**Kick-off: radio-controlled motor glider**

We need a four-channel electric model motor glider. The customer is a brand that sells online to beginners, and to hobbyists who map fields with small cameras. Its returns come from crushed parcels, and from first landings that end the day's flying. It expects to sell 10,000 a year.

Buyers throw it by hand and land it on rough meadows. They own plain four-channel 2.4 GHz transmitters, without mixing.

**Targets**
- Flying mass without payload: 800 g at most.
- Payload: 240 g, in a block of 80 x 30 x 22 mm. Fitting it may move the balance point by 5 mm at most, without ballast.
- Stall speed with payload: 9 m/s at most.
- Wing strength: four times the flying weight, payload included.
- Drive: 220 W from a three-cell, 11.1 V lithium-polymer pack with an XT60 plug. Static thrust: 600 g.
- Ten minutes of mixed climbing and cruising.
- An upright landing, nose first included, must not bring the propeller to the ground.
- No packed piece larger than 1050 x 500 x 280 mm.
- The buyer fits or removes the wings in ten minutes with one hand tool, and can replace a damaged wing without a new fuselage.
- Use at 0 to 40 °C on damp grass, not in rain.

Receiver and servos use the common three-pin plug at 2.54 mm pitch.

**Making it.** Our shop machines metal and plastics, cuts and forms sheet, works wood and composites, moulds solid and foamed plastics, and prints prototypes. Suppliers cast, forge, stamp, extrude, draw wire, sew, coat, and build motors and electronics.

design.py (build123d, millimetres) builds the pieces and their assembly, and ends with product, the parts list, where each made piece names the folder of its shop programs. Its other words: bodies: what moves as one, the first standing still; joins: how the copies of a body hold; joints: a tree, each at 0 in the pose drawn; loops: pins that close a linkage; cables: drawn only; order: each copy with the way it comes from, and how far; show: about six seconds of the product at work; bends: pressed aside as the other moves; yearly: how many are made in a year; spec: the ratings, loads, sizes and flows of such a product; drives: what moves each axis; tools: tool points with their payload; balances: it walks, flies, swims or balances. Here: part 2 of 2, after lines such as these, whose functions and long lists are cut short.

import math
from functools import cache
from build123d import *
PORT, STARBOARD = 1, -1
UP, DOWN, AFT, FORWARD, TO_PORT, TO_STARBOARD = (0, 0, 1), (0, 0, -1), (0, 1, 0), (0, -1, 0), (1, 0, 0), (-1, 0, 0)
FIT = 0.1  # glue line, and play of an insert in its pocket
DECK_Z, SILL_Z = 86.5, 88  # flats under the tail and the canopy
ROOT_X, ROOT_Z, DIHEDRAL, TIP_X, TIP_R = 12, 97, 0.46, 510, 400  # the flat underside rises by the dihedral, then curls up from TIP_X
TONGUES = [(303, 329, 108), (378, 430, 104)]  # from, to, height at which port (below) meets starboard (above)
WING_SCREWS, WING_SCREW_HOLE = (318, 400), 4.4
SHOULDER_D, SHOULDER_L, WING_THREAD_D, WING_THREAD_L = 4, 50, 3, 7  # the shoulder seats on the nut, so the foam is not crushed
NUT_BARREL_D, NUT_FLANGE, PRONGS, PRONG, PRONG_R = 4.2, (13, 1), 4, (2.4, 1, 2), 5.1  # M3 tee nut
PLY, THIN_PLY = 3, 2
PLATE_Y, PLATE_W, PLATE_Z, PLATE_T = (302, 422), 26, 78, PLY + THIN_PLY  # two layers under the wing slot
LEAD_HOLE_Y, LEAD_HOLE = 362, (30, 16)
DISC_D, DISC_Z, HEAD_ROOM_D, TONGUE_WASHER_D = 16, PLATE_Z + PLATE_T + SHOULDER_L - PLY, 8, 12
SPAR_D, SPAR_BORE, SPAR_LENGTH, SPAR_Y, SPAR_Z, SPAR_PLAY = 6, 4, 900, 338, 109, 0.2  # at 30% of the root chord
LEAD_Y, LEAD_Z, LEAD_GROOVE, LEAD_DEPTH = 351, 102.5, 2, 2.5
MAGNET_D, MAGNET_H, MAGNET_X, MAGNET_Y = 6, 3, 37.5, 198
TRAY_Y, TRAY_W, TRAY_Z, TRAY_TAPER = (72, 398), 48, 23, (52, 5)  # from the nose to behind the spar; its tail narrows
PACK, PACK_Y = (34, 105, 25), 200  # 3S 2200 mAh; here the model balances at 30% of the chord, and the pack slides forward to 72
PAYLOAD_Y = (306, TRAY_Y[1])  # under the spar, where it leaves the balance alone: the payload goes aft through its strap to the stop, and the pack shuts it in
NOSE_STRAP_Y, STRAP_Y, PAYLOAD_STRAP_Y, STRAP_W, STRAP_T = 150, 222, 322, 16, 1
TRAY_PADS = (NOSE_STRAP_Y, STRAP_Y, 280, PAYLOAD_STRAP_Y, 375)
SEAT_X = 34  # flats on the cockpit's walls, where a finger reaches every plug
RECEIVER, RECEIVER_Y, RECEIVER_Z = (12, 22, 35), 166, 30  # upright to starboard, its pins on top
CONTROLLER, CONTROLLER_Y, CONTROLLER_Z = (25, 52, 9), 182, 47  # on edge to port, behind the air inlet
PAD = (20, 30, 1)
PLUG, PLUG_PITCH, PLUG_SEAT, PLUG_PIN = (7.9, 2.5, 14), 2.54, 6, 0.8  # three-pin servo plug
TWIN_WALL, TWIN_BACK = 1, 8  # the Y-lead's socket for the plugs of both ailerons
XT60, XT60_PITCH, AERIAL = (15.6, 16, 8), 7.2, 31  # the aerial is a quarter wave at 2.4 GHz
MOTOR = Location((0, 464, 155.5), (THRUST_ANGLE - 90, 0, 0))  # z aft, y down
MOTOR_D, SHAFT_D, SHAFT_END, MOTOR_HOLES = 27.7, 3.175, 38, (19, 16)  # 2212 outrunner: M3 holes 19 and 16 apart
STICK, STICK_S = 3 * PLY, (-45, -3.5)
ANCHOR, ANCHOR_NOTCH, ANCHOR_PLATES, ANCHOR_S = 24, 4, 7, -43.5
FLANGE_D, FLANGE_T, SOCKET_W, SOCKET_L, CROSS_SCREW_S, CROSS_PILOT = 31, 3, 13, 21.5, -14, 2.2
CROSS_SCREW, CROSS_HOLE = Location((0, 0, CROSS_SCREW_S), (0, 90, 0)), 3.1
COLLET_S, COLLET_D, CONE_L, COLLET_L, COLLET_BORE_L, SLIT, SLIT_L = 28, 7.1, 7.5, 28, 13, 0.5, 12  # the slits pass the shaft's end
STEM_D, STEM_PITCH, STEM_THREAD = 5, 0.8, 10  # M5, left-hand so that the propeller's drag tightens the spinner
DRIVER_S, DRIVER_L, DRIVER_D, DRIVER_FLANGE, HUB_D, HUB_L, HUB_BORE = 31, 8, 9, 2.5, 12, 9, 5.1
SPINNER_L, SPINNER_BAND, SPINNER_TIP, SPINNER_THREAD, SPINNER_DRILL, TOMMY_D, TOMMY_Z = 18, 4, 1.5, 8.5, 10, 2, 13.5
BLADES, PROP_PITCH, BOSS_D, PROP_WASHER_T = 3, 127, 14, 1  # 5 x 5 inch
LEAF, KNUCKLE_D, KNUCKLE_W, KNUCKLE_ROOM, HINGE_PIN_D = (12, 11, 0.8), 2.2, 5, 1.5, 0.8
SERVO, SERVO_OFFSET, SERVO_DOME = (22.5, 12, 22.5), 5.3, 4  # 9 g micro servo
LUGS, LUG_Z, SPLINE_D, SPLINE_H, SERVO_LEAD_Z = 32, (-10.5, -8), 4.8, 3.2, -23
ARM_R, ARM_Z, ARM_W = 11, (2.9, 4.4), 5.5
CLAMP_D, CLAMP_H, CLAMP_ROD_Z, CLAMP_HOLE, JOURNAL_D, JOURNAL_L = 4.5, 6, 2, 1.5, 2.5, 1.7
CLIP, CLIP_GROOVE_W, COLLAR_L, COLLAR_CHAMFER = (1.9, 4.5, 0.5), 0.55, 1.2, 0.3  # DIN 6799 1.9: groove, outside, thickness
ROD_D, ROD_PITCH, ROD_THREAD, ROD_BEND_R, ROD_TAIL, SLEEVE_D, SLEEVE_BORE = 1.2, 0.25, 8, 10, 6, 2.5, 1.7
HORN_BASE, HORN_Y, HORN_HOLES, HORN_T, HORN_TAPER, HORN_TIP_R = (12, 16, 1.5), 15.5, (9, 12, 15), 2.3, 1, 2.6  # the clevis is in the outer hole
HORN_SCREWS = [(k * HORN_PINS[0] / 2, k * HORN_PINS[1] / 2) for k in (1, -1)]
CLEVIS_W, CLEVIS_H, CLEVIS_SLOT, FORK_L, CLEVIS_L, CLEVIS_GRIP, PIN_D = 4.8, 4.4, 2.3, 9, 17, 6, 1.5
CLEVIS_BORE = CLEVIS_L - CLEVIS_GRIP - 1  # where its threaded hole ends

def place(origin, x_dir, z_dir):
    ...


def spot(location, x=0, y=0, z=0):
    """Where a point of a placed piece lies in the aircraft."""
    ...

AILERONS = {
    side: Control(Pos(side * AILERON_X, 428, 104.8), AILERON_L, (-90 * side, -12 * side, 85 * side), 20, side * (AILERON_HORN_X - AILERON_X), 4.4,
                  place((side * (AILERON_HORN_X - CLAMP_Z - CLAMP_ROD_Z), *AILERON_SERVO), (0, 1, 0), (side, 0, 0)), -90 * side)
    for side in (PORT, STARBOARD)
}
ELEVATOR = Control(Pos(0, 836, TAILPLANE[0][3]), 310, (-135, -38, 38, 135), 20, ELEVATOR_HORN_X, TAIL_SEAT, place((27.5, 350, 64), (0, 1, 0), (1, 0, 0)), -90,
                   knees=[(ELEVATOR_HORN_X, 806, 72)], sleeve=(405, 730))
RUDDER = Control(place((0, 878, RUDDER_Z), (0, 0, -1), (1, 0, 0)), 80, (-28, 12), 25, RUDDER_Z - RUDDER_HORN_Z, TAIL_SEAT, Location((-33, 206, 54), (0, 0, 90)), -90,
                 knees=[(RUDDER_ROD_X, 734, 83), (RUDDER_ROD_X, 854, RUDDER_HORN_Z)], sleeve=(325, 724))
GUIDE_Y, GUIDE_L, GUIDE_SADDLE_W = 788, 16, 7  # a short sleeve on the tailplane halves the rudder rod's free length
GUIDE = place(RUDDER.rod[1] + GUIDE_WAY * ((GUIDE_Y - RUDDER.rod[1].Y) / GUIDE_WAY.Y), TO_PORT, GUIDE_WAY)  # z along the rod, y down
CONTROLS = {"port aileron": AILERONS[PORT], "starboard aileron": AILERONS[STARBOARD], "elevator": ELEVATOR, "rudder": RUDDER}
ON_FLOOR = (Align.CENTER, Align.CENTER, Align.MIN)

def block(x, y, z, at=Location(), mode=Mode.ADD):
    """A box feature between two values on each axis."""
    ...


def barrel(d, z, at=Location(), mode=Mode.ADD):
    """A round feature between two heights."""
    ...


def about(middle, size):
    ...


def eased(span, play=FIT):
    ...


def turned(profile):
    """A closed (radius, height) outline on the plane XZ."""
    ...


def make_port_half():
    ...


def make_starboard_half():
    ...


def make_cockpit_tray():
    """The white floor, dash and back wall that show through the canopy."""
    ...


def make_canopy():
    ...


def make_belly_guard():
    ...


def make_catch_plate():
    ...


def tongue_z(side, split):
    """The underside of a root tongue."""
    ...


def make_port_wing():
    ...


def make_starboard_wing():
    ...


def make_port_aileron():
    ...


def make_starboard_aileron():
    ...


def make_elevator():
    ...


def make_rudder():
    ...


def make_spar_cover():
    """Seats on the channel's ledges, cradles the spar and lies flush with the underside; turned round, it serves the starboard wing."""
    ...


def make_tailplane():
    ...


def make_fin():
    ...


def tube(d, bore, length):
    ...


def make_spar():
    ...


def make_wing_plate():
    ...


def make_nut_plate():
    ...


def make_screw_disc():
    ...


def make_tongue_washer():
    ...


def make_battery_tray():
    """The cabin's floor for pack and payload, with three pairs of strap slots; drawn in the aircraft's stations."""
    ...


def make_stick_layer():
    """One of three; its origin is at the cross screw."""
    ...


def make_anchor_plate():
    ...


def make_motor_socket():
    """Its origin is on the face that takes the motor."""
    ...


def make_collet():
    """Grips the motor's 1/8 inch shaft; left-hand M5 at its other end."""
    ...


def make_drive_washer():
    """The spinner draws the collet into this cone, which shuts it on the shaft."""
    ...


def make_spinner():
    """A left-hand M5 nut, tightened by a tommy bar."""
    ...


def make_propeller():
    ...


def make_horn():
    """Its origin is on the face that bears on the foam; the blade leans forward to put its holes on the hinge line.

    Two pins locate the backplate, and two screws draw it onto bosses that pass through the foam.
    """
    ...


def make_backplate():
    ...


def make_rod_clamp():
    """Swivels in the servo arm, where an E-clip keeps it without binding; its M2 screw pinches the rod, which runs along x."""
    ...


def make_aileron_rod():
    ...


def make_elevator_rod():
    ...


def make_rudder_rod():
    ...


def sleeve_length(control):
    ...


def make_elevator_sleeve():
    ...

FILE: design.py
def make_rudder_sleeve():
    return tube(SLEEVE_D, SLEEVE_BORE, sleeve_length(RUDDER))


def make_rudder_guide():
    return tube(SLEEVE_D, SLEEVE_BORE, GUIDE_L)


# ---- Bought units ----------------------------------------------------------------------------------
BEARING, BEARING_S = (7, 3), (0.5, 17)  # shielded, on the 1/8 inch shaft
STATOR_D, STATOR_S, TUBE_D, TEETH, POLES = 22, (8.5, 19.5), 9, 12, 14
CAN_S, CAN_WALL, MOTOR_THREAD, MOTOR_HUB_S = (6.5, 21.5), 1, 4.5, 27
THRUST_COLLAR_D = 4.2  # inside the bell, as wide as a bearing's inner ring
ARM_SCREW_THREAD = 5
BULLET_D, BULLET_L = 4.6, 22


def motor_holes():
    return [(sign * MOTOR_HOLES[0] / 2, 0) for sign in (1, -1)] + [(0, sign * MOTOR_HOLES[1] / 2) for sign in (1, -1)]


def make_motor_base():
    with BuildPart() as base:
        revolve(turned([(2.5, 0), (11.8, 0), (MOTOR_D / 2, 3), (MOTOR_D / 2, 5.5), (TUBE_D / 2, 5.5), (TUBE_D / 2, sum(BEARING_S[1:]) + BEARING[1]), (2.5, sum(BEARING_S[1:]) + BEARING[1])]), Axis.Z)
        for s in BEARING_S:
            barrel(BEARING[0], (s, s + BEARING[1]), mode=Mode.SUBTRACT)
        with Locations(*motor_holes()):
            Cylinder(1.5, MOTOR_THREAD, align=ON_FLOOR, mode=Mode.SUBTRACT)
        with PolarLocations(10, 4, 45):
            Cylinder(2, 6, align=ON_FLOOR, mode=Mode.SUBTRACT)
    return base.part


def make_motor_stator():
    """Twelve laminated teeth with their windings."""
    with BuildPart() as stator:
        barrel(STATOR_D, STATOR_S)
        with PolarLocations(STATOR_D / 2 - 2, TEETH, 180 / TEETH):
            Box(6, 0.8, 60, mode=Mode.SUBTRACT)
        with Locations((0, 0, sum(STATOR_S) / 2)), PolarLocations(8, TEETH):
            Box(3.6, 2.6, STATOR_S[1] - STATOR_S[0] + 3)
        barrel(TUBE_D, STATOR_S, mode=Mode.SUBTRACT)
    return stator.part


def make_motor_bearing():
    return tube(BEARING[0], SHAFT_D + 0.02, BEARING[1])


def make_motor_can():
    """The steel ring of the rotor with its fourteen magnets."""
    with BuildPart() as can:
        barrel(MOTOR_D, CAN_S)
        barrel(MOTOR_D - 2 * CAN_WALL, CAN_S, mode=Mode.SUBTRACT)
        with Locations((0, 0, sum(STATOR_S) / 2)), PolarLocations(STATOR_D / 2 + 1.3, POLES):
            Box(1.8, 4, STATOR_S[1] - STATOR_S[0])
    return can.part


def make_motor_bell():
    """Its collar passes the propeller's thrust to the inner ring of the aft bearing."""
    seat = BEARING_S[1] + BEARING[1]
    with BuildPart() as bell:
        revolve(turned([(SHAFT_D / 2, seat), (THRUST_COLLAR_D / 2, seat), (THRUST_COLLAR_D / 2, CAN_S[1]), (MOTOR_D / 2, CAN_S[1]), (MOTOR_D / 2, 22.5),
                        (4, 25.5), (4, MOTOR_HUB_S), (SHAFT_D / 2, MOTOR_HUB_S)]), Axis.Z)
        with PolarLocations(8.5, 5):
            Cylinder(2.75, 60, mode=Mode.SUBTRACT)
    return bell.part


def make_motor_shaft():
    with BuildPart() as shaft:
        barrel(SHAFT_D, (-2, SHAFT_END))
        chamfer(shaft.edges().sort_by(Axis.Z)[-1], 0.3)
        barrel(6, (-0.8, -FIT))  # its clip
    return shaft.part


def make_servo_case():
    """Its origin is on the output shaft, at the top of the gear cover."""
    wide, deck = about(0, SERVO[1]), -SERVO_DOME
    with BuildPart() as case:
        block(about(SERVO_OFFSET, SERVO[0]), wide, (deck - SERVO[2], deck))
        block(about(SERVO_OFFSET, LUGS), wide, LUG_Z)
        fillet(case.edges().filter_by(Axis.Z), 0.6)
        barrel(SERVO[1] - 0.4, (deck, 0))
        barrel(5.6, (deck, 0), Pos(6, 0))
        with Locations((SERVO_OFFSET, 0, LUG_Z[0])), GridLocations(28, 0, 2, 1):
            Cylinder(1, LUG_Z[1] - LUG_Z[0], align=ON_FLOOR, mode=Mode.SUBTRACT)
        barrel(SPLINE_D + FIT, (deck - 2, 0), mode=Mode.SUBTRACT)
    return case.part


def make_servo_output():
    with BuildPart() as output:
        barrel(SPLINE_D, (FIT - SERVO_DOME - 2, SPLINE_H))  # 20-tooth spline
        barrel(2, (SPLINE_H - ARM_SCREW_THREAD, SPLINE_H), mode=Mode.SUBTRACT)
    return output.part


def make_servo_arm():
    with BuildPart() as arm:
        barrel(7, (0.6, ARM_Z[1]))
        with BuildSketch(Plane.XY.offset(ARM_Z[0])):
            with Locations((ARM_R / 2, 0)):
                SlotCenterToCenter(ARM_R, ARM_W)
        extrude(amount=ARM_Z[1] - ARM_Z[0])
        barrel(SPLINE_D, (0, SPLINE_H), mode=Mode.SUBTRACT)
        barrel(2.2, (0, 5), mode=Mode.SUBTRACT)
        barrel(JOURNAL_D + FIT, (0, 5), Pos(ARM_R, 0), Mode.SUBTRACT)  # its outer hole, drilled out for the clamp
        barrel(1, (0, 5), Pos(ARM_R - 4.5, 0), Mode.SUBTRACT)
    return arm.part


def make_clevis():
    """Its origin is on its pin, which is part of one arm and snaps into the other; the rod screws in from -y.

    It needs no lock nut: the horn keeps the clevis from turning, and the clamp the rod.
    """
    with BuildPart() as clevis:
        with BuildSketch(Plane.YZ):
            with Locations((-FORK_L / 2, 0)):
                SlotCenterToCenter(FORK_L, CLEVIS_H)
        extrude(amount=CLEVIS_W / 2, both=True)
        along = Rot(90, 0, 0)
        barrel(CLEVIS_H - 0.6, (FORK_L, CLEVIS_L), along)
        block(about(0, CLEVIS_SLOT), (1 - FORK_L, 5), about(0, 10), mode=Mode.SUBTRACT)
        barrel(PIN_D, about(0, CLEVIS_W + 0.6), Plane.YZ.location)
        barrel(ROD_D, (CLEVIS_BORE, CLEVIS_L), along, Mode.SUBTRACT)
    return clevis.part


def hinge_half(way):
    """Its origin is on the pin, which runs along x. The fixed half (-1) has the pin and the outer knuckles, the moving half (1) the middle one."""
    on_pin, wide, thick = Plane.YZ.location, about(0, LEAF[0]), about(0, LEAF[2])
    knuckles = about(0, KNUCKLE_W) if way > 0 else wide
    with BuildPart() as half:
        block(wide, (way * KNUCKLE_ROOM, way * LEAF[1]), thick)
        block(knuckles, (0, way * KNUCKLE_ROOM), thick)
        barrel(KNUCKLE_D, knuckles, on_pin)
        if way > 0:
            barrel(HINGE_PIN_D + FIT, wide, on_pin, Mode.SUBTRACT)
        else:
            block(eased(about(0, KNUCKLE_W)), about(0, 2 * KNUCKLE_ROOM), (-2, 2), mode=Mode.SUBTRACT)
            barrel(HINGE_PIN_D, wide, on_pin)
        with Locations((0, way * 0.65 * LEAF[1])), GridLocations(LEAF[0] / 2, 0, 2, 1):
            Cylinder(1, 2, mode=Mode.SUBTRACT)  # the glue keys through these
    return half.part


def make_hinge_leaf():
    return hinge_half(-1)


def make_hinge_flap():
    return hinge_half(1)


def brick(size, radius):
    with BuildPart() as piece:
        Box(*size, align=ON_FLOOR)
        fillet(piece.edges().filter_by(Axis.Y), radius)
    return piece.part


def make_battery():
    return brick(PACK, 2)


def make_battery_strap():
    """Round pack or payload, pad and tray; its origin is on top of the pad."""
    under = THIN_PLY + PAD[2]
    with BuildPart() as strap:
        with BuildSketch(Plane.XZ):
            with Locations((0, (PACK[2] - under) / 2)):
                RectangleRounded(PACK[0] + 2 * STRAP_T, PACK[2] + under + 2 * STRAP_T, STRAP_T)
                Rectangle(PACK[0], PACK[2] + under, mode=Mode.SUBTRACT)
        extrude(amount=STRAP_W / 2, both=True)
    return strap.part


def make_speed_controller():
    """Board, heat spreader and input capacitor in their shrink sleeve."""
    w, length, h = CONTROLLER
    with BuildPart() as controller:
        block(about(0, w), (h - length / 2, length / 2), (0, h - 2))
        fillet(controller.edges().filter_by(Axis.Y), 2)
        block(about(0, w - 5), (h + 2 - length / 2, length / 2 - 5), (h - 2, h - 1))
        barrel(h - 0.5, about(0, w - 3), Location((0, (h - length) / 2 + 0.5, h / 2 + 0.25), (0, 90, 0)))
    return controller.part


def channel_y(number):
    """Where a channel's plug stands along the receiver."""
    return (number - 2.5) * PLUG_PITCH


def make_receiver():
    with BuildPart() as receiver:
        Box(*RECEIVER, align=ON_FLOOR)
        fillet(receiver.edges().filter_by(Axis.Z), 2)
        block(about(0, PLUG[0]), eased((channel_y(0), channel_y(5)), PLUG_PITCH / 2), (RECEIVER[2] - PLUG_SEAT, RECEIVER[2]), mode=Mode.SUBTRACT)
        with Locations(*[(0, channel_y(k), RECEIVER[2] - PLUG_SEAT) for k in range(6)]), GridLocations(PLUG_PITCH, 0, 3, 1):
            Cylinder(PLUG_PIN / 2, PLUG_SEAT - 0.5, align=ON_FLOOR)  # six channels of three pins
        barrel(1.2, (0, AERIAL), Location((2, -RECEIVER[1] / 2, RECEIVER[2] / 2), (90, 0, 0)))
    return receiver.part


def make_pad():
    with BuildPart() as pad:
        Box(*PAD, align=ON_FLOOR)
    return pad.part


def make_servo_plug():
    with BuildPart() as plug:
        Box(*PLUG, align=ON_FLOOR)
        chamfer(plug.edges().filter_by(Axis.Z).group_by(Axis.Y)[-1], 0.6)  # its key
        with GridLocations(PLUG_PITCH, 0, 3, 1):
            Cylinder(PLUG_PIN / 2, PLUG_SEAT, align=ON_FLOOR, mode=Mode.SUBTRACT)
    return plug.part


def make_twin_socket():
    """The end of the ailerons' Y-lead; its origin is on the floor from which the pins rise."""
    with BuildPart() as socket:
        block(about(0, PLUG[0] + 2 * TWIN_WALL), about(0, 2 * PLUG_PITCH + 2 * TWIN_WALL), (-TWIN_BACK, PLUG_SEAT))
        block(about(0, PLUG[0]), about(0, 2 * PLUG_PITCH), (0, PLUG_SEAT), mode=Mode.SUBTRACT)
        with GridLocations(PLUG_PITCH, PLUG_PITCH, 3, 2):
            Cylinder(PLUG_PIN / 2, PLUG_SEAT - 0.5, align=ON_FLOOR)
    return socket.part


def xt60(plug):
    """Half of the keyed pair; they meet at y = 0."""
    with BuildPart() as half:
        block(about(0, XT60[0]), (0, -XT60[1] if plug else XT60[1]), (0, XT60[2]))
        chamfer(half.edges().filter_by(Axis.Y).group_by(Axis.X)[-1], 2)
        for x in about(0, XT60_PITCH):
            barrel(3.5, (0, 7), Location((x, 0, XT60[2] / 2), (90, 0, 0)), Mode.SUBTRACT if plug else Mode.ADD)
    return half.part


def make_battery_plug():
    return xt60(plug=True)


def make_controller_plug():
    return xt60(plug=False)


def make_bullet_pair():
    with BuildPart() as pair:
        barrel(BULLET_D, (0, BULLET_L))
        chamfer(pair.edges().filter_by(GeomType.CIRCLE), 1)
    return pair.part


# ---- Standard parts --------------------------------------------------------------------------------
def screw(d, length, head_d, head_h, key=None, point=0.3):
    """With a hexagon socket of that key, or else a pan head with a cross recess."""
    with BuildPart() as piece:
        revolve(turned([(0, -length), (max(d / 2 - point, 0.3), -length), (d / 2, max(point, 2 * point - 0.3) - length), (d / 2, 0), (head_d / 2, 0), (head_d / 2, head_h), (0, head_h)]), Axis.Z)
        fillet(piece.edges().sort_by(Axis.Z)[-1], head_h / 10 if key else head_h / 2)
        with BuildSketch(Plane.XY.offset(head_h)):
            if key:
                RegularPolygon(key / 2, 6, major_radius=False)
            else:
                with PolarLocations(0, 2, angular_range=180):
                    Rectangle(0.5 * head_d, 0.12 * head_d)
        extrude(amount=-0.55 * head_h, mode=Mode.SUBTRACT)
    return piece.part


def make_wing_screw():
    """Its origin is under the head."""
    with BuildPart() as piece:
        add(screw(WING_THREAD_D, SHOULDER_L + WING_THREAD_L, 7, 3, key=2))
        barrel(SHOULDER_D, (-SHOULDER_L, 0))
    return piece.part


def make_wing_nut():
    """Its origin is on the flange, which bears under the nut plate; the barrel ends flush with the top of the wing plate."""
    with BuildPart() as piece:
        barrel(NUT_FLANGE[0], (-NUT_FLANGE[1], 0))
        barrel(NUT_BARREL_D, (0, PLATE_T))
        with PolarLocations(PRONG_R, PRONGS, 45):
            Box(*PRONG, align=ON_FLOOR)
        barrel(WING_THREAD_D, (-NUT_FLANGE[1], PLATE_T), mode=Mode.SUBTRACT)
    return piece.part


def make_clamp_clip():
    """Open toward +x."""
    with BuildPart() as clip:
        add(tube(CLIP[1], CLIP[0], CLIP[2]))
        block((0, CLIP[1]), about(0, 1.64), (0, CLIP[2]), mode=Mode.SUBTRACT)
    return clip.part


def slug(d, h):
    with BuildPart() as piece:
        barrel(d, (0, h))
        chamfer(piece.edges().filter_by(GeomType.CIRCLE), 0.15)
    return piece.part


# ---- Places ----------------------------------------------------------------------------------------
THRUST = Plane(MOTOR).z_dir
FLIP = Rot(180, 0, 0)
HUB_S = DRIVER_S + DRIVER_L
PACK_Z = TRAY_Z + THIN_PLY + PAD[2]
XT60_AT = Location((0, 178, PACK_Z + PACK[2] + 7), (0, 0, 180))  # the pair hangs on its stiff leads under the hatch
RECEIVER_AT = Pos(PAD[2] + RECEIVER[0] / 2 - SEAT_X, RECEIVER_Y, RECEIVER_Z)
CONTROLLER_AT = place((SEAT_X - PAD[2], CONTROLLER_Y, CONTROLLER_Z), UP, TO_STARBOARD)
PADS = [place((-SEAT_X, RECEIVER_Y, RECEIVER_Z + RECEIVER[2] / 2), AFT, TO_PORT), CONTROLLER_AT * Pos(0, 0, -PAD[2]), *(Pos(0, y, TRAY_Z + THIN_PLY) for y in TRAY_PADS)]
BULLET_X, BULLET_Y, BULLET_PITCH = 28, 222, 5.2  # stacked behind the speed controller, at the back of the hatch
CHANNELS = {"controller": 0, "ailerons": 1, "elevator": 2, "rudder": 3}  # all that a four-channel transmitter has
TWIN_AT = place((24, 184, 70), UP, AFT)  # hangs on its leads above the speed controller, beside the pack's way
AILERON_PLUGS_AT = {side: TWIN_AT * Pos(0, -side * PLUG_PITCH / 2, 0) for side in AILERONS}
PLUG_Z = RECEIVER[2] - PLUG_SEAT


def along_rod(control, y):
    return Plane(control.on_rod(y), z_dir=control.way).location


if __name__ == "__main__":
    controls = CONTROLS.values()
    stick, anchor, disc, tongue_washer, cover, catch = make_stick_layer(), make_anchor_plate(), make_screw_disc(), make_tongue_washer(), make_spar_cover(), make_catch_plate()
    case, output, arm, clamp, clevis, horn, backplate = make_servo_case(), make_servo_output(), make_servo_arm(), make_rod_clamp(), make_clevis(), make_horn(), make_backplate()
    leaf, flap, aileron_rod, bearing, pad, plug, bullets = make_hinge_leaf(), make_hinge_flap(), make_aileron_rod(), make_motor_bearing(), make_pad(), make_servo_plug(), make_bullet_pair()
    motor_screw, arm_screw, clamp_screw, horn_screw = screw(3, 6, 5.5, 3, key=2.5), screw(2, 5, 4, 1.6), screw(2, 4, 3.8, 2, key=1.5), screw(2.2, 6.5, 4.2, 1.8, point=1)
    wing_screw, wing_nut, clip, strap, magnet = make_wing_screw(), make_wing_nut(), make_clamp_clip(), make_battery_strap(), slug(MAGNET_D, MAGNET_H)
    assembly = Compound(children=[
        Location() * make_starboard_half(),  # Starboard half-1
        Location() * make_port_half(),  # Port half-1
        Location() * make_belly_guard(),  # Belly guard-1
        Location() * make_cockpit_tray(),  # Cockpit tray-1
        Location() * make_canopy(),  # Canopy-1
        *[Pos(side * MAGNET_X, MAGNET_Y, SILL_Z - MAGNET_H) * magnet for side in AILERONS],  # Magnet
        *[Pos(side * MAGNET_X, MAGNET_Y, SILL_Z) * catch for side in AILERONS],  # Catch plate
        Location() * make_port_wing(),  # Port wing-1
        Location() * make_starboard_wing(),  # Starboard wing-1
        Location() * make_port_aileron(),  # Port aileron-1
        Location() * make_starboard_aileron(),  # Starboard aileron-1
        Location() * cover,  # Spar cover-1
        Location((0, 2 * SPAR_Y, 0), (0, 0, 180)) * cover,  # Spar cover-2
        Location((-SPAR_LENGTH / 2, SPAR_Y, SPAR_Z), (0, 90, 0)) * make_spar(),  # Spar-1
        *[Pos(0, y, tongue_z(side, split)) * tongue_washer for side in AILERONS for y, (_, _, split) in zip(WING_SCREWS, TONGUES)],  # Tongue washer
        Pos(0, LEAD_HOLE_Y, PLATE_Z) * make_nut_plate(),  # Nut plate-1
        Pos(0, LEAD_HOLE_Y, PLATE_Z + THIN_PLY) * make_wing_plate(),  # Wing plate-1
        *[Pos(0, y, PLATE_Z) * wing_nut for y in WING_SCREWS],  # Wing nut
        *[Pos(0, y, DISC_Z) * disc for y in WING_SCREWS],  # Screw disc
        *[Pos(0, y, DISC_Z + PLY) * wing_screw for y in WING_SCREWS],  # Wing screw
        Location() * make_tailplane(),  # Tailplane-1
        Location() * make_elevator(),  # Elevator-1
        Location() * make_fin(),  # Fin-1
        Location() * make_rudder(),  # Rudder-1
        *[at * leaf for c in controls for at in c.leaves],  # Hinge leaf
        *[at * flap for c in controls for at in c.leaves],  # Hinge flap
        *[MOTOR * place((k * PLY - STICK / 2, 0, CROSS_SCREW_S), UP, TO_PORT) * stick for k in range(3)],  # Stick layer
        *[MOTOR * Pos(0, 0, ANCHOR_S + k * PLY) * anchor for k in range(ANCHOR_PLATES)],  # Anchor plate
        MOTOR * make_motor_socket(),  # Motor socket-1
        MOTOR * CROSS_SCREW * Pos(0, 0, SOCKET_W / 2) * screw(2.9, 9.5, 5.5, 2.4, point=1.3),  # Cross screw-1
        *[MOTOR * Pos(*hole, -FLANGE_T) * FLIP * motor_screw for hole in motor_holes()[:2]],  # Motor screw
        MOTOR * make_motor_base(),  # Motor base-1
        MOTOR * make_motor_stator(),  # Motor stator-1
        *[MOTOR * Pos(0, 0, s) * bearing for s in BEARING_S],  # Motor bearing
        MOTOR * make_motor_can(),  # Motor can-1
        MOTOR * make_motor_bell(),  # Motor bell-1
        MOTOR * make_motor_shaft(),  # Motor shaft-1
        MOTOR * Pos(0, 0, COLLET_S) * make_collet(),  # Collet-1
        MOTOR * Pos(0, 0, DRIVER_S) * make_drive_washer(),  # Drive washer-1
        MOTOR * Pos(0, 0, HUB_S) * make_propeller(),  # Propeller-1
        MOTOR * Pos(0, 0, HUB_S + HUB_L) * tube(10, 5.3, PROP_WASHER_T),  # Propeller washer-1
        MOTOR * Pos(0, 0, HUB_S + HUB_L + PROP_WASHER_T) * make_spinner(),  # Spinner-1
        *[c.servo * case for c in controls],  # Servo case
        *[c.arm * output for c in controls],  # Servo output
        *[c.arm * arm for c in controls],  # Servo arm
        *[c.arm * Pos(0, 0, ARM_Z[1]) * arm_screw for c in controls],  # Arm screw
        *[c.clamp * clamp for c in controls],  # Rod clamp
        *[c.clamp * Pos(0, 0, -JOURNAL_L - CLIP_GROOVE_W) * clip for c in controls],  # Clamp clip
        *[c.clamp * Pos(0, 0, CLAMP_ROD_Z + ROD_D / 2 + 4) * clamp_screw for c in controls],  # Clamp screw
        *[along_rod(c, c.rod[0].Y) * aileron_rod for c in AILERONS.values()],  # Aileron rod
        Pos(ELEVATOR.rod[0]) * make_elevator_rod(),  # Elevator rod-1
        Pos(RUDDER.rod[0]) * make_rudder_rod(),  # Rudder rod-1
        along_rod(ELEVATOR, ELEVATOR.sleeve[0]) * make_elevator_sleeve(),  # Elevator sleeve-1
        along_rod(RUDDER, RUDDER.sleeve[0]) * make_rudder_sleeve(),  # Rudder sleeve-1
        GUIDE * make_rudder_guide(),  # Rudder guide-1
        *[c.clevis * clevis for c in controls],  # Clevis
        *[c.horn * horn for c in controls],  # Horn
        *[c.backplate * backplate for c in controls],  # Backplate
        *[c.backplate * Pos(-x, y, HORN_BASE[2]) * horn_screw for c in controls for x, y in HORN_SCREWS],  # Horn screw
        Pos(0, 0, TRAY_Z) * make_battery_tray(),  # Battery tray-1
        Pos(0, PACK_Y + PACK[1] / 2, PACK_Z) * make_battery(),  # Battery-1
        *[Pos(0, y, PACK_Z) * strap for y in (STRAP_Y, PAYLOAD_STRAP_Y)],  # Battery strap
        XT60_AT * make_battery_plug(),  # Battery plug-1
        XT60_AT * make_controller_plug(),  # Controller plug-1
        *[at * pad for at in PADS],  # Pad
        RECEIVER_AT * make_receiver(),  # Receiver-1
        CONTROLLER_AT * make_speed_controller(),  # Speed controller-1
        *[at * plug for at in (*(RECEIVER_AT * Pos(0, channel_y(k), PLUG_Z) for k in CHANNELS.values()), *AILERON_PLUGS_AT.values())],  # Servo plug
        TWIN_AT * make_twin_socket(),  # Twin socket-1
        *[Location((BULLET_X, BULLET_Y, CONTROLLER_Z + k * BULLET_PITCH), (-90, 0, 0)) * bullets for k in (-1, 0, 1)],  # Bullet pair
    ])


# ---- Product ---------------------------------------------------------------------------------------
def made(name, material, finish, **words):
    return name, {"folder": name.lower().replace(" ", "_"), "material": material, "finish": finish, **words}


def unit(name, material, finish, grams, **words):
    return {"bought": name, "material": material, "finish": finish, "grams": grams, **words}


def thread(male, d, pitch, start, end, x=0, y=0, **words):
    return {"male": male, "d": d, "pitch": pitch, "from": [x, y, start], "to": [x, y, end], **words}


def copies(name, count):
    return [f"{name}-{k + 1}" for k in range(count)]


def put(names, way=None, travel=40, **words):
    step = {"put": [names] if isinstance(names, str) else names, **words}
    return step if way is None else {**step, "from": list(way), "travel": travel}


def lead(d, finish, *points):
    """A cable in the airframe, through points with the way that it runs there."""
    return {"d": d, "finish": finish, "through": [["frame", list(at), list(way)] for at, way in points]}


MOTOR_NAME = "brushless outrunner motor A2212 2200 rpm/V 11.1 V 220 W"
HINGE_NAME = "pinned nylon model hinge 12 x 22 x 0.8"
SERVO_NAME = "9 g micro servo 5 V 0.16 N m"
WHITE, BLACK, GOLD = "white plastic", "black plastic", "#d89a2b paint"
FOAM = ["Starboard half", "Port half", "Cockpit tray", "Port wing", "Starboard wing", "Port aileron", "Starboard aileron", "Spar cover", "Tailplane", "Elevator", "Fin", "Rudder"]
PLYWOOD = ["Wing plate", "Nut plate", "Screw disc", "Tongue washer", "Battery tray", "Stick layer", "Anchor plate"]
HALVES = ["Starboard half-1", "Port half-1"]
STATOR = ["Motor base-1", "Motor stator-1", *copies("Motor bearing", 2)]
ROTOR = ["Motor can-1", "Motor bell-1", "Motor shaft-1"]
STICKS, ANCHORS = copies("Stick layer", 3), copies("Anchor plate", ANCHOR_PLATES)
# For each control: its surface, what that hinges on, what holds its servo, and its rod
PARTS = {
    "port aileron": ("Port aileron-1", "Port wing-1", "Port wing-1", "Aileron rod-1"),
    "starboard aileron": ("Starboard aileron-1", "Starboard wing-1", "Starboard wing-1", "Aileron rod-2"),
    "elevator": ("Elevator-1", "Tailplane-1", "Port half-1", "Elevator rod-1"),
    "rudder": ("Rudder-1", "Fin-1", "Starboard half-1", "Rudder rod-1"),
}
PLUGS = dict(zip(CHANNELS, copies("Servo plug", len(CHANNELS))))
AILERON_PLUGS = copies("Servo plug", len(CHANNELS) + 2)[-2:]  # in the Y-lead's twin socket
TRAY_PAD_COPIES = copies("Pad", len(PADS))[2:]
SERVO_TORQUE, SERVO_SPEED = 0.16, 500  # N m stalled, degrees a second unloaded
FLYING_GRAMS, PAYLOAD_KG = 680, 0.24
WING_LIFT, THRUST_FORCE = 20, 5.9  # N: each panel at four times the weight with payload; 600 g of thrust

bodies, joints, loops, drives, joins, steps, hinge_count = {"frame": HALVES}, [], [], [], [], {}, 0
for k, (name, c) in enumerate(CONTROLS.items(), 1):
    surface, fixed, holder, rod = PARTS[name]
    shaft, over = Plane(c.servo).z_dir, Plane(c.hinge).z_dir
    leaves, flaps = (copies(piece, hinge_count + len(c.leaves))[hinge_count:] for piece in ("Hinge leaf", "Hinge flap"))
    hinge_count += len(c.leaves)
    horn_screws = copies("Horn screw", 2 * k)[-2:]
    guide = [put("Rudder guide-1", path=[list(c.rod[2] - GUIDE.position), [0, 40, 0]])] if c is RUDDER else []  # over the rod's end and round its knee
    swing = 3 + math.ceil(math.degrees(math.asin(c.ratio * math.sin(math.radians(c.throw)))))
    bodies[name] = [surface, *flaps, f"Horn-{k}", f"Backplate-{k}", *horn_screws]
    bodies[f"{name} arm"] = [f"Servo output-{k}", f"Servo arm-{k}", f"Arm screw-{k}"]
    bodies[f"{name} rod"] = [rod, *(f"{piece}-{k}" for piece in ("Rod clamp", "Clamp clip", "Clamp screw", "Clevis"))]
    joints += [
        {"name": name, "type": "hinge", "on": "frame", "moves": name, "at": list(c.hinge.position), "axis": list(c.axis), "range": [-c.throw, c.throw]},
        {"name": f"{name} servo", "type": "hinge", "on": "frame", "moves": f"{name} arm", "at": list(c.servo.position), "axis": list(c.axis), "range": [-swing, swing]},
        {"name": f"{name} clamp", "type": "hinge", "on": f"{name} arm", "moves": f"{name} rod", "at": list(c.clamp.position), "axis": list(c.axis)},
    ]
    loops.append({"between": [f"{name} rod", name], "at": list(c.eye), "axis": list(c.axis)})
    torque = math.floor(100 * SERVO_TORQUE * c.ratio) / 100
    drives.append({"joint": name, "by": [f"Servo case-{k}", f"Servo output-{k}"], "rated": torque, "peak": torque, "speed": math.floor(SERVO_SPEED / c.ratio)})
    joins += [*([leaf_copy, fixed, "glue"] for leaf_copy in leaves), *([flap_copy, surface, "glue"] for flap_copy in flaps), [f"Servo case-{k}", holder, "glue"]]
    steps[name] = {
        "surface": [{"group": f"{name} surface", "steps": [put(surface), put(f"Horn-{k}", -over), put(f"Backplate-{k}", over), put(horn_screws, over),
                                                           *(put(list(pair), FORWARD) for pair in zip(leaves, flaps))]}],
        "hinge": [put(fixed), put(f"@{name} surface", AFT, 60)],
        "servo": [{"group": f"{name} crank", "steps": [put(f"Servo arm-{k}"), put(f"Rod clamp-{k}", shaft), put(f"Clamp clip-{k}", -Plane(c.clamp).x_dir, 10)]},
                  {"group": f"{name} servo", "steps": [put([f"Servo case-{k}", f"Servo output-{k}"]), put(f"@{name} crank", shaft), put(f"Arm screw-{k}", shaft)]}],
        "rod": [{"group": f"{name} pushrod", "steps": [put(rod), *guide, put(f"Clevis-{k}", Plane(c.clevis).y_dir)]}],
        "thread": [put(f"@{name} pushrod", c.way, round((c.eye - c.crank).length) + 30), put(f"Clamp screw-{k}", shaft, 12)],
    }
bodies["propeller"] = [*ROTOR, "Collet-1", "Drive washer-1", "Propeller-1", "Propeller washer-1", "Spinner-1"]
joints.append({"name": "propeller", "type": "hinge", "on": "frame", "moves": "propeller", "at": list(spot(MOTOR, z=BEARING_S[1])), "axis": list(-THRUST)})
# 20 A and 30 A; the speed is unloaded, and falls to about 19000 rpm with the propeller
drives.append({"joint": "propeller", "by": ["Motor stator-1", "Motor can-1"], "rated": 0.08, "peak": 0.12, "speed": 24400 * 6})
joins += [
    [*HALVES, "glue"], ["Canopy-1", "Cockpit tray-1", "glue"], ["Nut plate-1", "Wing plate-1", "glue"], ["Fin-1", "Tailplane-1", "glue"],
    *([piece, half, "glue"] for half in HALVES for piece in ("Belly guard-1", "Wing plate-1", "Battery tray-1", "Tailplane-1", "Fin-1", ANCHORS[0], *copies("Screw disc", 2))),
    *([nut_copy, "Nut plate-1", "glue"] for nut_copy in copies("Wing nut", 2)),
    *([a, b, "glue"] for stack in (STICKS, ANCHORS) for a, b in zip(stack, stack[1:])),
    *([plate, STICKS[0], "glue"] for plate in ANCHORS),
    *(join for k, wing, half in ((1, "Port wing-1", "Port half-1"), (2, "Starboard wing-1", "Starboard half-1")) for join in (
        [f"Spar cover-{k}", wing, "glue"], [f"Tongue washer-{2 * k - 1}", wing, "glue"], [f"Tongue washer-{2 * k}", wing, "glue"],
        [f"Magnet-{k}", half, "glue"], [f"Catch plate-{k}", "Cockpit tray-1", "glue"], [f"Catch plate-{k}", f"Magnet-{k}", "magnet"])),
    ["Elevator sleeve-1", "Port half-1", "glue"], ["Rudder sleeve-1", "Starboard half-1", "glue"], ["Rudder guide-1", "Tailplane-1", "glue"],
    ["Collet-1", "Motor shaft-1", "clamp"],
    # Each pad is a pair: one half is stuck to the unit, and the two peel apart
    ["Receiver-1", "Pad-1", "glue"], ["Pad-1", "Starboard half-1", "glue"], ["Speed controller-1", "Pad-2", "glue"], ["Pad-2", "Port half-1", "glue"],
    *([pad_copy, "Battery tray-1", "glue"] for pad_copy in TRAY_PAD_COPIES), *(["Battery-1", pad_copy, "glue"] for pad_copy in TRAY_PAD_COPIES[1:3]),
    # Plugs hold by their sprung contacts, and each strap by its hook-and-loop lap
    *([plug_copy, "Receiver-1", "press"] for plug_copy in PLUGS.values()),
    *([plug_copy, "Twin socket-1", "press"] for plug_copy in AILERON_PLUGS),
    ["Battery strap-1", "Battery-1", "tie"], *([strap_copy, "Battery tray-1", "tie"] for strap_copy in copies("Battery strap", 2)),
    ["Controller plug-1", "Battery plug-1", "press"],
]

def wing_steps(name, k):
    """A wing panel with its inserts, aileron, servo and linkage."""
    own = steps[name]
    return [*own["surface"], *own["servo"], *own["rod"], {"group": f"{name} wing", "steps": [
        own["hinge"][0], put([f"Tongue washer-{2 * k - 1}", f"Tongue washer-{2 * k}"], DOWN), put(f"Spar cover-{k}", DOWN),
        put(f"@{name} servo", DOWN), *own["thread"], own["hinge"][1]]}]


order = [
    {"group": "motor stick", "steps": [put(STICKS[0]), *(put(layer, TO_PORT) for layer in STICKS[1:]), *(put(plate, -THRUST) for plate in ANCHORS[::-1])]},
    {"group": "motor unit", "steps": [put("Motor socket-1"), put(STATOR + ROTOR, THRUST), put(copies("Motor screw", 2), -THRUST), put("@motor stick", -THRUST), put("Cross screw-1", TO_PORT)]},
    {"group": "wing plates", "steps": [put("Wing plate-1"), put("Nut plate-1", DOWN), put(copies("Wing nut", 2), DOWN)]},
    *(step for name in ("rudder", "elevator") for stage in ("surface", "servo", "rod") for step in steps[name][stage]),
    {"group": "floor", "steps": [put("Battery tray-1"), put(TRAY_PAD_COPIES, UP), put("Battery strap-2", in_place="threaded")]},
    {"group": "radio", "steps": [put("Pad-1"), put("Receiver-1", TO_PORT)]},
    {"group": "controller", "steps": [put("Pad-2"), put("Speed controller-1", TO_STARBOARD)]},
    {"group": "tailplane", "steps": steps["elevator"]["hinge"]},
    {"group": "fin", "steps": steps["rudder"]["hinge"]},
    *wing_steps("port aileron", 1), *wing_steps("starboard aileron", 2),
    {"group": "hatch", "steps": [put("Cockpit tray-1"), put(copies("Catch plate", 2), DOWN), put("Canopy-1", UP, 70)]},
    {"group": "power plugs", "steps": [put("Battery plug-1"), put("Controller plug-1", FORWARD)]},
    {"group": "aileron plugs", "steps": [put("Twin socket-1"), *(put(plug_copy, AFT) for plug_copy in AILERON_PLUGS)]},
    # The motor unit is laid in the open starboard half, with its leads down the pylon and forward to the cockpit, and is trapped there for good
    put("Starboard half-1"), put("@rudder servo", TO_PORT, 70), put("Rudder sleeve-1", RUDDER.way, 560), *steps["rudder"]["thread"], put("@radio", TO_PORT, 60),
    put("@motor unit", TO_PORT), put("@wing plates", TO_PORT), put(copies("Screw disc", 2), TO_PORT), put("@floor", TO_PORT, 60),
    put("Port half-1", TO_PORT, 70), put("Belly guard-1", DOWN), put(copies("Magnet", 2), UP, 70),
    # The elevator servo's plug goes first, through its pocket; each clevis is sprung open to take its horn
    put("@elevator servo", TO_PORT, 60), put("Elevator sleeve-1", TO_PORT), *steps["elevator"]["thread"],
    put("@tailplane", path=[[0, 0, 1], [0, 160, 0]]), put("@fin", UP),
    # Each aileron's plug is dropped through the wing plate before its panel goes home
    put("@port aileron wing", TO_PORT, 80), put("Spar-1", TO_STARBOARD, 540), put("@starboard aileron wing", TO_STARBOARD, 500),
    put(copies("Wing screw", 2), UP, 90),
    # Every plug is joined through the hatch, after the unit whose lead it ends
    put("@controller", path=[[-20, 0, 0], [0, 0, 100]]), put(copies("Bullet pair", 3), path=[[-24, 0, 0], [0, -40, 0], [0, 0, 100]]),
    *(put(plug_copy, UP, 80) for plug_copy in PLUGS.values()), put("@aileron plugs", UP, 80),
    *(put(piece, THRUST) for piece in ("Collet-1", "Drive washer-1", "Propeller-1", "Propeller washer-1", "Spinner-1")),
    put("Battery-1", (0, -6, 5), 160, turn={"at": [0, PACK_Y + PACK[1], 120], "axis": [1, 0, 0], "angle": -40}),
    put("Battery strap-1", in_place="threaded"), put("@power plugs", UP, 110), put("@hatch", UP, 70),
]


def from_receiver(channel):
    """Where a lead leaves its plug on the receiver."""
    return spot(RECEIVER_AT, 0, channel_y(CHANNELS[channel]), PLUG_Z + PLUG[2]), UP, (PLUG_PITCH, 0, 0)


def servo_exit(control):
    """Where a lead enters the forward end of its servo's case."""
    return spot(control.servo, SERVO_OFFSET - SERVO[0] / 2, 0, SERVO_LEAD_Z), AFT, FLAT


def three_cores(d, finishes, points):
    """Side by side; each point also gives the step from core to core."""
    return [lead(d, finish, *((Vector(at) + Vector(step) * k, way) for at, way, step in points)) for k, finish in enumerate(finishes, -1)]


def servo_lead(*points):
    """Ground, 5 V and signal."""
    return three_cores(SERVO_CORE, (BROWN, RED, ORANGE), points)


def aileron_lead(side):
    """From the Y-lead in under the wing plate, port above starboard and both above the elevator's lead.

    Then up through the plate between the tongues, and along the wing's groove; its bow in the cockpit is the slack for fitting the panel.
    """
    x, layer, upright = 2 * side - 3.2, 2.4 + 0.8 * side, (0, 0, -side * SERVO_CORE)
    return servo_lead((spot(AILERON_PLUGS_AT[side], z=PLUG[2]), AFT, (0, 0, PLUG_PITCH)), ((6, 250, 80.5 + layer), (-0.5, 1, 0), (1.3, 0.6, 0)), ((-11, 294, 64.5 + layer), AFT, FLAT),
                      ((x - 1, SPAR_Y, 64.5 + layer), AFT, FLAT), ((x, LEAD_HOLE_Y - 4, PLATE_Z), UP, FLAT), ((x, LEAD_HOLE_Y - 4, 90), UP, FLAT),
                      *(((side * span, LEAD_Y, LEAD_Z), (side, 0, 0), upright) for span in (ROOT_X, 350)), (servo_exit(AILERONS[side])[0], (side, 1, 0), upright))


def battery_lead(side, finish):
    """One pole, from the aft end of the pack to its plug, and on to the speed controller in a loop that lets the plugs lift out of the hatch."""
    pin, (_, y, level) = side * XT60_PITCH / 2, spot(XT60_AT, z=XT60[2] / 2)
    top, tail, end = PACK_Z + PACK[2], PACK_Y + PACK[1], spot(CONTROLLER_AT, 8.5 * side, 0.8 - CONTROLLER[1] / 2, 5)
    return [lead(POWER_CORE, finish, ((pin, tail - 4, top), (0, -1, 1)), ((pin, tail - 30, level - 3), FORWARD), ((pin, y + XT60[1], level), FORWARD)),
            lead(POWER_CORE, finish, ((pin, y - XT60[1], level), FORWARD), ((pin - 8, 124, end.Z + 3), (0, -1, -0.3)), ((pin / 2 + 10, 106, end.Z), TO_PORT),
                 ((end.X, 124, end.Z), AFT), (end, AFT))]


def phase_leads():
    """From the motor down the pylon, forward under the wing plate and over a bow of slack to the bullets; from these to the speed controller."""
    level, upright, down, stacked = (PHASE_CORE + FIT, 0, 0), (0, 0, PHASE_CORE + FIT), (0, -0.28, -1), (0, 0, BULLET_PITCH)
    finishes = ("red rubber", "yellow rubber", "black rubber")
    return [*three_cores(PHASE_CORE, finishes, [
        (spot(MOTOR, 0, MOTOR_D / 2 - 0.5, 4), down, level), ((0, 459, 108), down, level), ((0, 449, 73), down, level), ((-2, 428, 56), FORWARD, level),
        ((-7, 380, 58), FORWARD, level), ((-7, 342, 58), FORWARD, level), ((16, 306, 59), (0.5, -1, 0.2), (2.2, 1, 2.2)), ((25, 279, 69), FORWARD, upright),
        ((BULLET_X, BULLET_Y + BULLET_L, CONTROLLER_Z), FORWARD, stacked)]),
        *three_cores(PHASE_CORE, finishes, [((BULLET_X, BULLET_Y, CONTROLLER_Z), FORWARD, stacked), (spot(CONTROLLER_AT, 0, CONTROLLER[1] / 2, 3.5), FORWARD, stacked)])]


SERVO_CORE, PHASE_CORE, POWER_CORE = 1.2, 3, 3.5  # 26, 16 and 14 AWG
FLAT = (SERVO_CORE, 0, 0)
BROWN, RED, ORANGE = "#5a3420 plastic", "#c0281e plastic", "#e07a1e plastic"
# 11.1 V rail: 3S pack, 2200 mAh 30C (66 A), by its XT60 plug (60 A) to the 30 A speed controller; unplugging it is the only switch.
# Motor: the controller's three phases, 20 A at full throttle, through 3.5 mm bullets in the cockpit and the channel in the pylon.
# 5 V rail: the controller's 3 A regulator, by its three-core lead to the receiver, which sends the throttle signal back.
# Servos: 0.65 A each when stalled; the ailerons share a channel of the receiver through their Y-lead (1.3 A), the others have one each.
# Each servo reads its own potentiometer; when the radio link is lost, the receiver cuts the throttle.
cables = [
    *battery_lead(PORT, "red rubber"), *battery_lead(STARBOARD, "black rubber"),
    *phase_leads(),
    *servo_lead(from_receiver("controller"), ((-21, 150, 81), (1, -0.8, 0), (0.8, 1, 0)), ((8, 148, 78), (1, 0, -0.3), (0, SERVO_CORE, 0)), ((20, 150, 58), DOWN, (0, SERVO_CORE, 0)),
                (spot(CONTROLLER_AT, 0, 2.5 - CONTROLLER[1] / 2, 8.3), (1, 1, -1), (0, SERVO_CORE, 0))),
    # The Y-lead crosses ahead of the hatch, over the controller's lead
    *servo_lead(from_receiver("ailerons"), ((-21, 153.5, 83), (1, -0.8, 0), (0.8, 1, 0)), ((8, 151, 80.5), (1, 0, -0.3), (0, 1.3, 0)), ((20, 157, 76.5), (1, 1, -0.5), (-0.5, 1, 0.9)),
                (spot(TWIN_AT, z=-TWIN_BACK), AFT, (0, 0, PLUG_PITCH))),
    *aileron_lead(PORT), *aileron_lead(STARBOARD),
    *servo_lead(from_receiver("elevator"), ((-25, 178, 80.5), AFT, FLAT), ((-23, 250, 80.5), AFT, FLAT), ((-11, 294, 64.5), AFT, FLAT), ((3, 330, 64), AFT, FLAT), servo_exit(ELEVATOR)),
    *servo_lead(from_receiver("rudder"), ((-27, 176, 79), AFT, FLAT), ((-29, 184, 68), DOWN, FLAT), ((-31, 187, 42), DOWN, FLAT), servo_exit(RUDDER)),
]

product = {
    "name": "1400 foam motor glider",
    "yearly": 10000,
    "pieces": {
        **dict(made(name, "foam", WHITE) for name in FOAM),
        **dict(made(name, "plywood", "plywood") for name in PLYWOOD),
        **dict([
            made("Canopy", "PVC", "clear"),
            made("Belly guard", "PVC", WHITE),
            made("Catch plate", "galvanised steel DX51D", "zinc steel"),
            made("Motor socket", "PA6-GF30", BLACK),
            made("Propeller", "PA6-GF30", BLACK),
            made("Collet", "aluminium 6061-T6", "aluminium", threads=[thread(True, STEM_D, STEM_PITCH, COLLET_L - STEM_THREAD, COLLET_L, left=True)]),
            made("Drive washer", "aluminium 6061-T6", "aluminium"),
            made("Spinner", "aluminium 6061-T6", "aluminium", threads=[thread(False, STEM_D, STEM_PITCH, 0, SPINNER_THREAD, left=True)]),
            made("Horn", "PA6", WHITE),
            made("Backplate", "PA6", WHITE),
            made("Rod clamp", "brass C360", "brass"),
            made("Aileron rod", "stainless spring steel 301", "stainless steel"),
            *(made(name, "stainless spring steel 301", "stainless steel", flexible=True) for name in ("Elevator rod", "Rudder rod")),
            *(made(name, "PVC", WHITE) for name in ("Elevator sleeve", "Rudder sleeve", "Rudder guide")),
        ]),
        "Spar": unit(f"pultruded carbon fibre tube {SPAR_D} x {SPAR_BORE} x {SPAR_LENGTH}", "carbon fibre", BLACK, 21.3),
        "Motor base": unit(MOTOR_NAME, "aluminium", GOLD, 8, threads=[thread(False, 3, 0.5, 0, MOTOR_THREAD, *hole) for hole in motor_holes()]),
        "Motor stator": unit(MOTOR_NAME, "copper", "copper", 19),
        "Motor bearing": unit(MOTOR_NAME, "steel", "steel", 0.5),
        "Motor can": unit(MOTOR_NAME, "steel", "chrome", 16),
        "Motor bell": unit(MOTOR_NAME, "aluminium", GOLD, 3.5),
        "Motor shaft": unit(MOTOR_NAME, "steel", "steel", 2.5),
        "Servo case": unit(SERVO_NAME, "plastic", BLACK, 8.4),
        "Servo output": unit(SERVO_NAME, "plastic", WHITE, 0.2, threads=[thread(False, 2, 0.4, SPLINE_H - ARM_SCREW_THREAD, SPLINE_H)]),
        "Servo arm": unit(SERVO_NAME, "plastic", WHITE, 0.2),
        "Hinge leaf": unit(HINGE_NAME, "plastic", WHITE, 0.15),
        "Hinge flap": unit(HINGE_NAME, "plastic", WHITE, 0.12),
        "Clevis": unit("nylon snap clevis for M1.2 pushrod, pin 1.5", "plastic", WHITE, 0.25, flexible=True,
                       threads=[{"male": False, "d": ROD_D, "pitch": ROD_PITCH, "from": [0, -CLEVIS_L, 0], "to": [0, -CLEVIS_BORE, 0]}]),
        "Speed controller": unit("brushless speed controller 30 A 11.1 V with 5 V 3 A regulator, low-voltage and overheat cut-off", "plastic", "yellow plastic", 25),
        "Receiver": unit("2.4 GHz six-channel radio receiver 5 V 0.2 W", "plastic", BLACK, 8),
        "Battery": unit("lithium-polymer battery pack 3S 11.1 V 2200 mAh 30C", "plastic", "#2a4a8c plastic", 175),
        "Battery strap": unit("hook-and-loop strap 16 x 200", "fabric", "black fabric", 2),
        "Pad": unit("self-adhesive hook-and-loop pad 20 x 30", "fabric", "black fabric", 0.4),
        "Battery plug": unit("XT60 socket 60 A", "plastic", "yellow plastic", 3.5),
        "Controller plug": unit("XT60 plug 60 A", "plastic", "yellow plastic", 3.5),
        "Servo plug": unit("three-pin servo plug 2.54 mm 3 A", "plastic", BLACK, 0.4),
        "Twin socket": unit("three-pin servo Y-lead 2.54 mm 3 A with both sockets in one housing", "plastic", BLACK, 1.2),
        "Bullet pair": unit("3.5 mm bullet connector 40 A in shrink sleeve", "brass", "blue plastic", 1.3),
        "Magnet": {"bought": "MAGNET 6x3"},
        "Wing screw": unit(f"socket shoulder screw {SHOULDER_D} x {SHOULDER_L} M3, in the form of ISO 7379", "steel", "zinc steel", 6,
                           threads=[thread(True, WING_THREAD_D, 0.5, -SHOULDER_L, -SHOULDER_L - WING_THREAD_L)]),
        "Wing nut": unit("four-prong tee nut M3 x 5", "steel", "zinc steel", 1.2, threads=[thread(False, WING_THREAD_D, 0.5, -NUT_FLANGE[1], PLATE_T)]),
        "Motor screw": {"bought": "ISO4762 M3x6"},
        "Cross screw": {"bought": "TAPPING 2.9x9.5"},
        "Propeller washer": {"bought": "ISO7089 M5"},
        "Arm screw": {"bought": "ISO7045 M2x5"},
        "Clamp screw": {"bought": "ISO4762 M2x4"},
        "Clamp clip": {"bought": "DIN6799 1.9"},
        "Horn screw": {"bought": "TAPPING 2.2x6.5"},
    },
    "bodies": bodies,
    "joins": joins,
    "joints": joints,
    "loops": loops,
    "drives": drives,
    "bends": [["Elevator rod-1", "Elevator sleeve-1"], ["Rudder rod-1", "Rudder sleeve-1"], ["Rudder rod-1", "Rudder guide-1"]],
    "tools": [{"on": "Battery tray-1", "at": [0, sum(PAYLOAD_Y) / 2, PACK_Z], "payload_kg": PAYLOAD_KG}],
    "balances": True,
    "cables": cables,
    "order": order,
    "show": [
        {"move": {"propeller": 720}, "seconds": 0.8, "steady": True},
        {"move": {"propeller": 2160, "elevator": 20}, "seconds": 0.9, "steady": True},
        {"move": {"propeller": 3600, "elevator": 6, "port aileron": 20, "starboard aileron": -20, "rudder": -25}, "seconds": 1.1, "steady": True},
        {"move": {"propeller": 5760, "port aileron": -20, "starboard aileron": 20, "rudder": 25}, "seconds": 1.5, "steady": True},
        {"move": {"propeller": 7200, "elevator": -20, "port aileron": 0, "starboard aileron": 0, "rudder": 0}, "seconds": 1.1, "steady": True},
        {"move": {"propeller": 7920, "elevator": 0}, "seconds": 0.8, "steady": True},
    ],
    "spec": {
        "size": [1400, 915, None], "grams": FLYING_GRAMS, "volts": 11.1, "watts": 220,
        "loads": [*({"on": wing, "newtons": WING_LIFT, "way": list(UP), "at": [side * 300, SPAR_Y, SPAR_Z + 10]} for side, wing in ((PORT, "Port wing-1"), (STARBOARD, "Starboard wing-1"))),
                  {"on": "Propeller-1", "newtons": THRUST_FORCE, "way": list(-THRUST), "at": list(spot(MOTOR, z=HUB_S))}],
    },
}
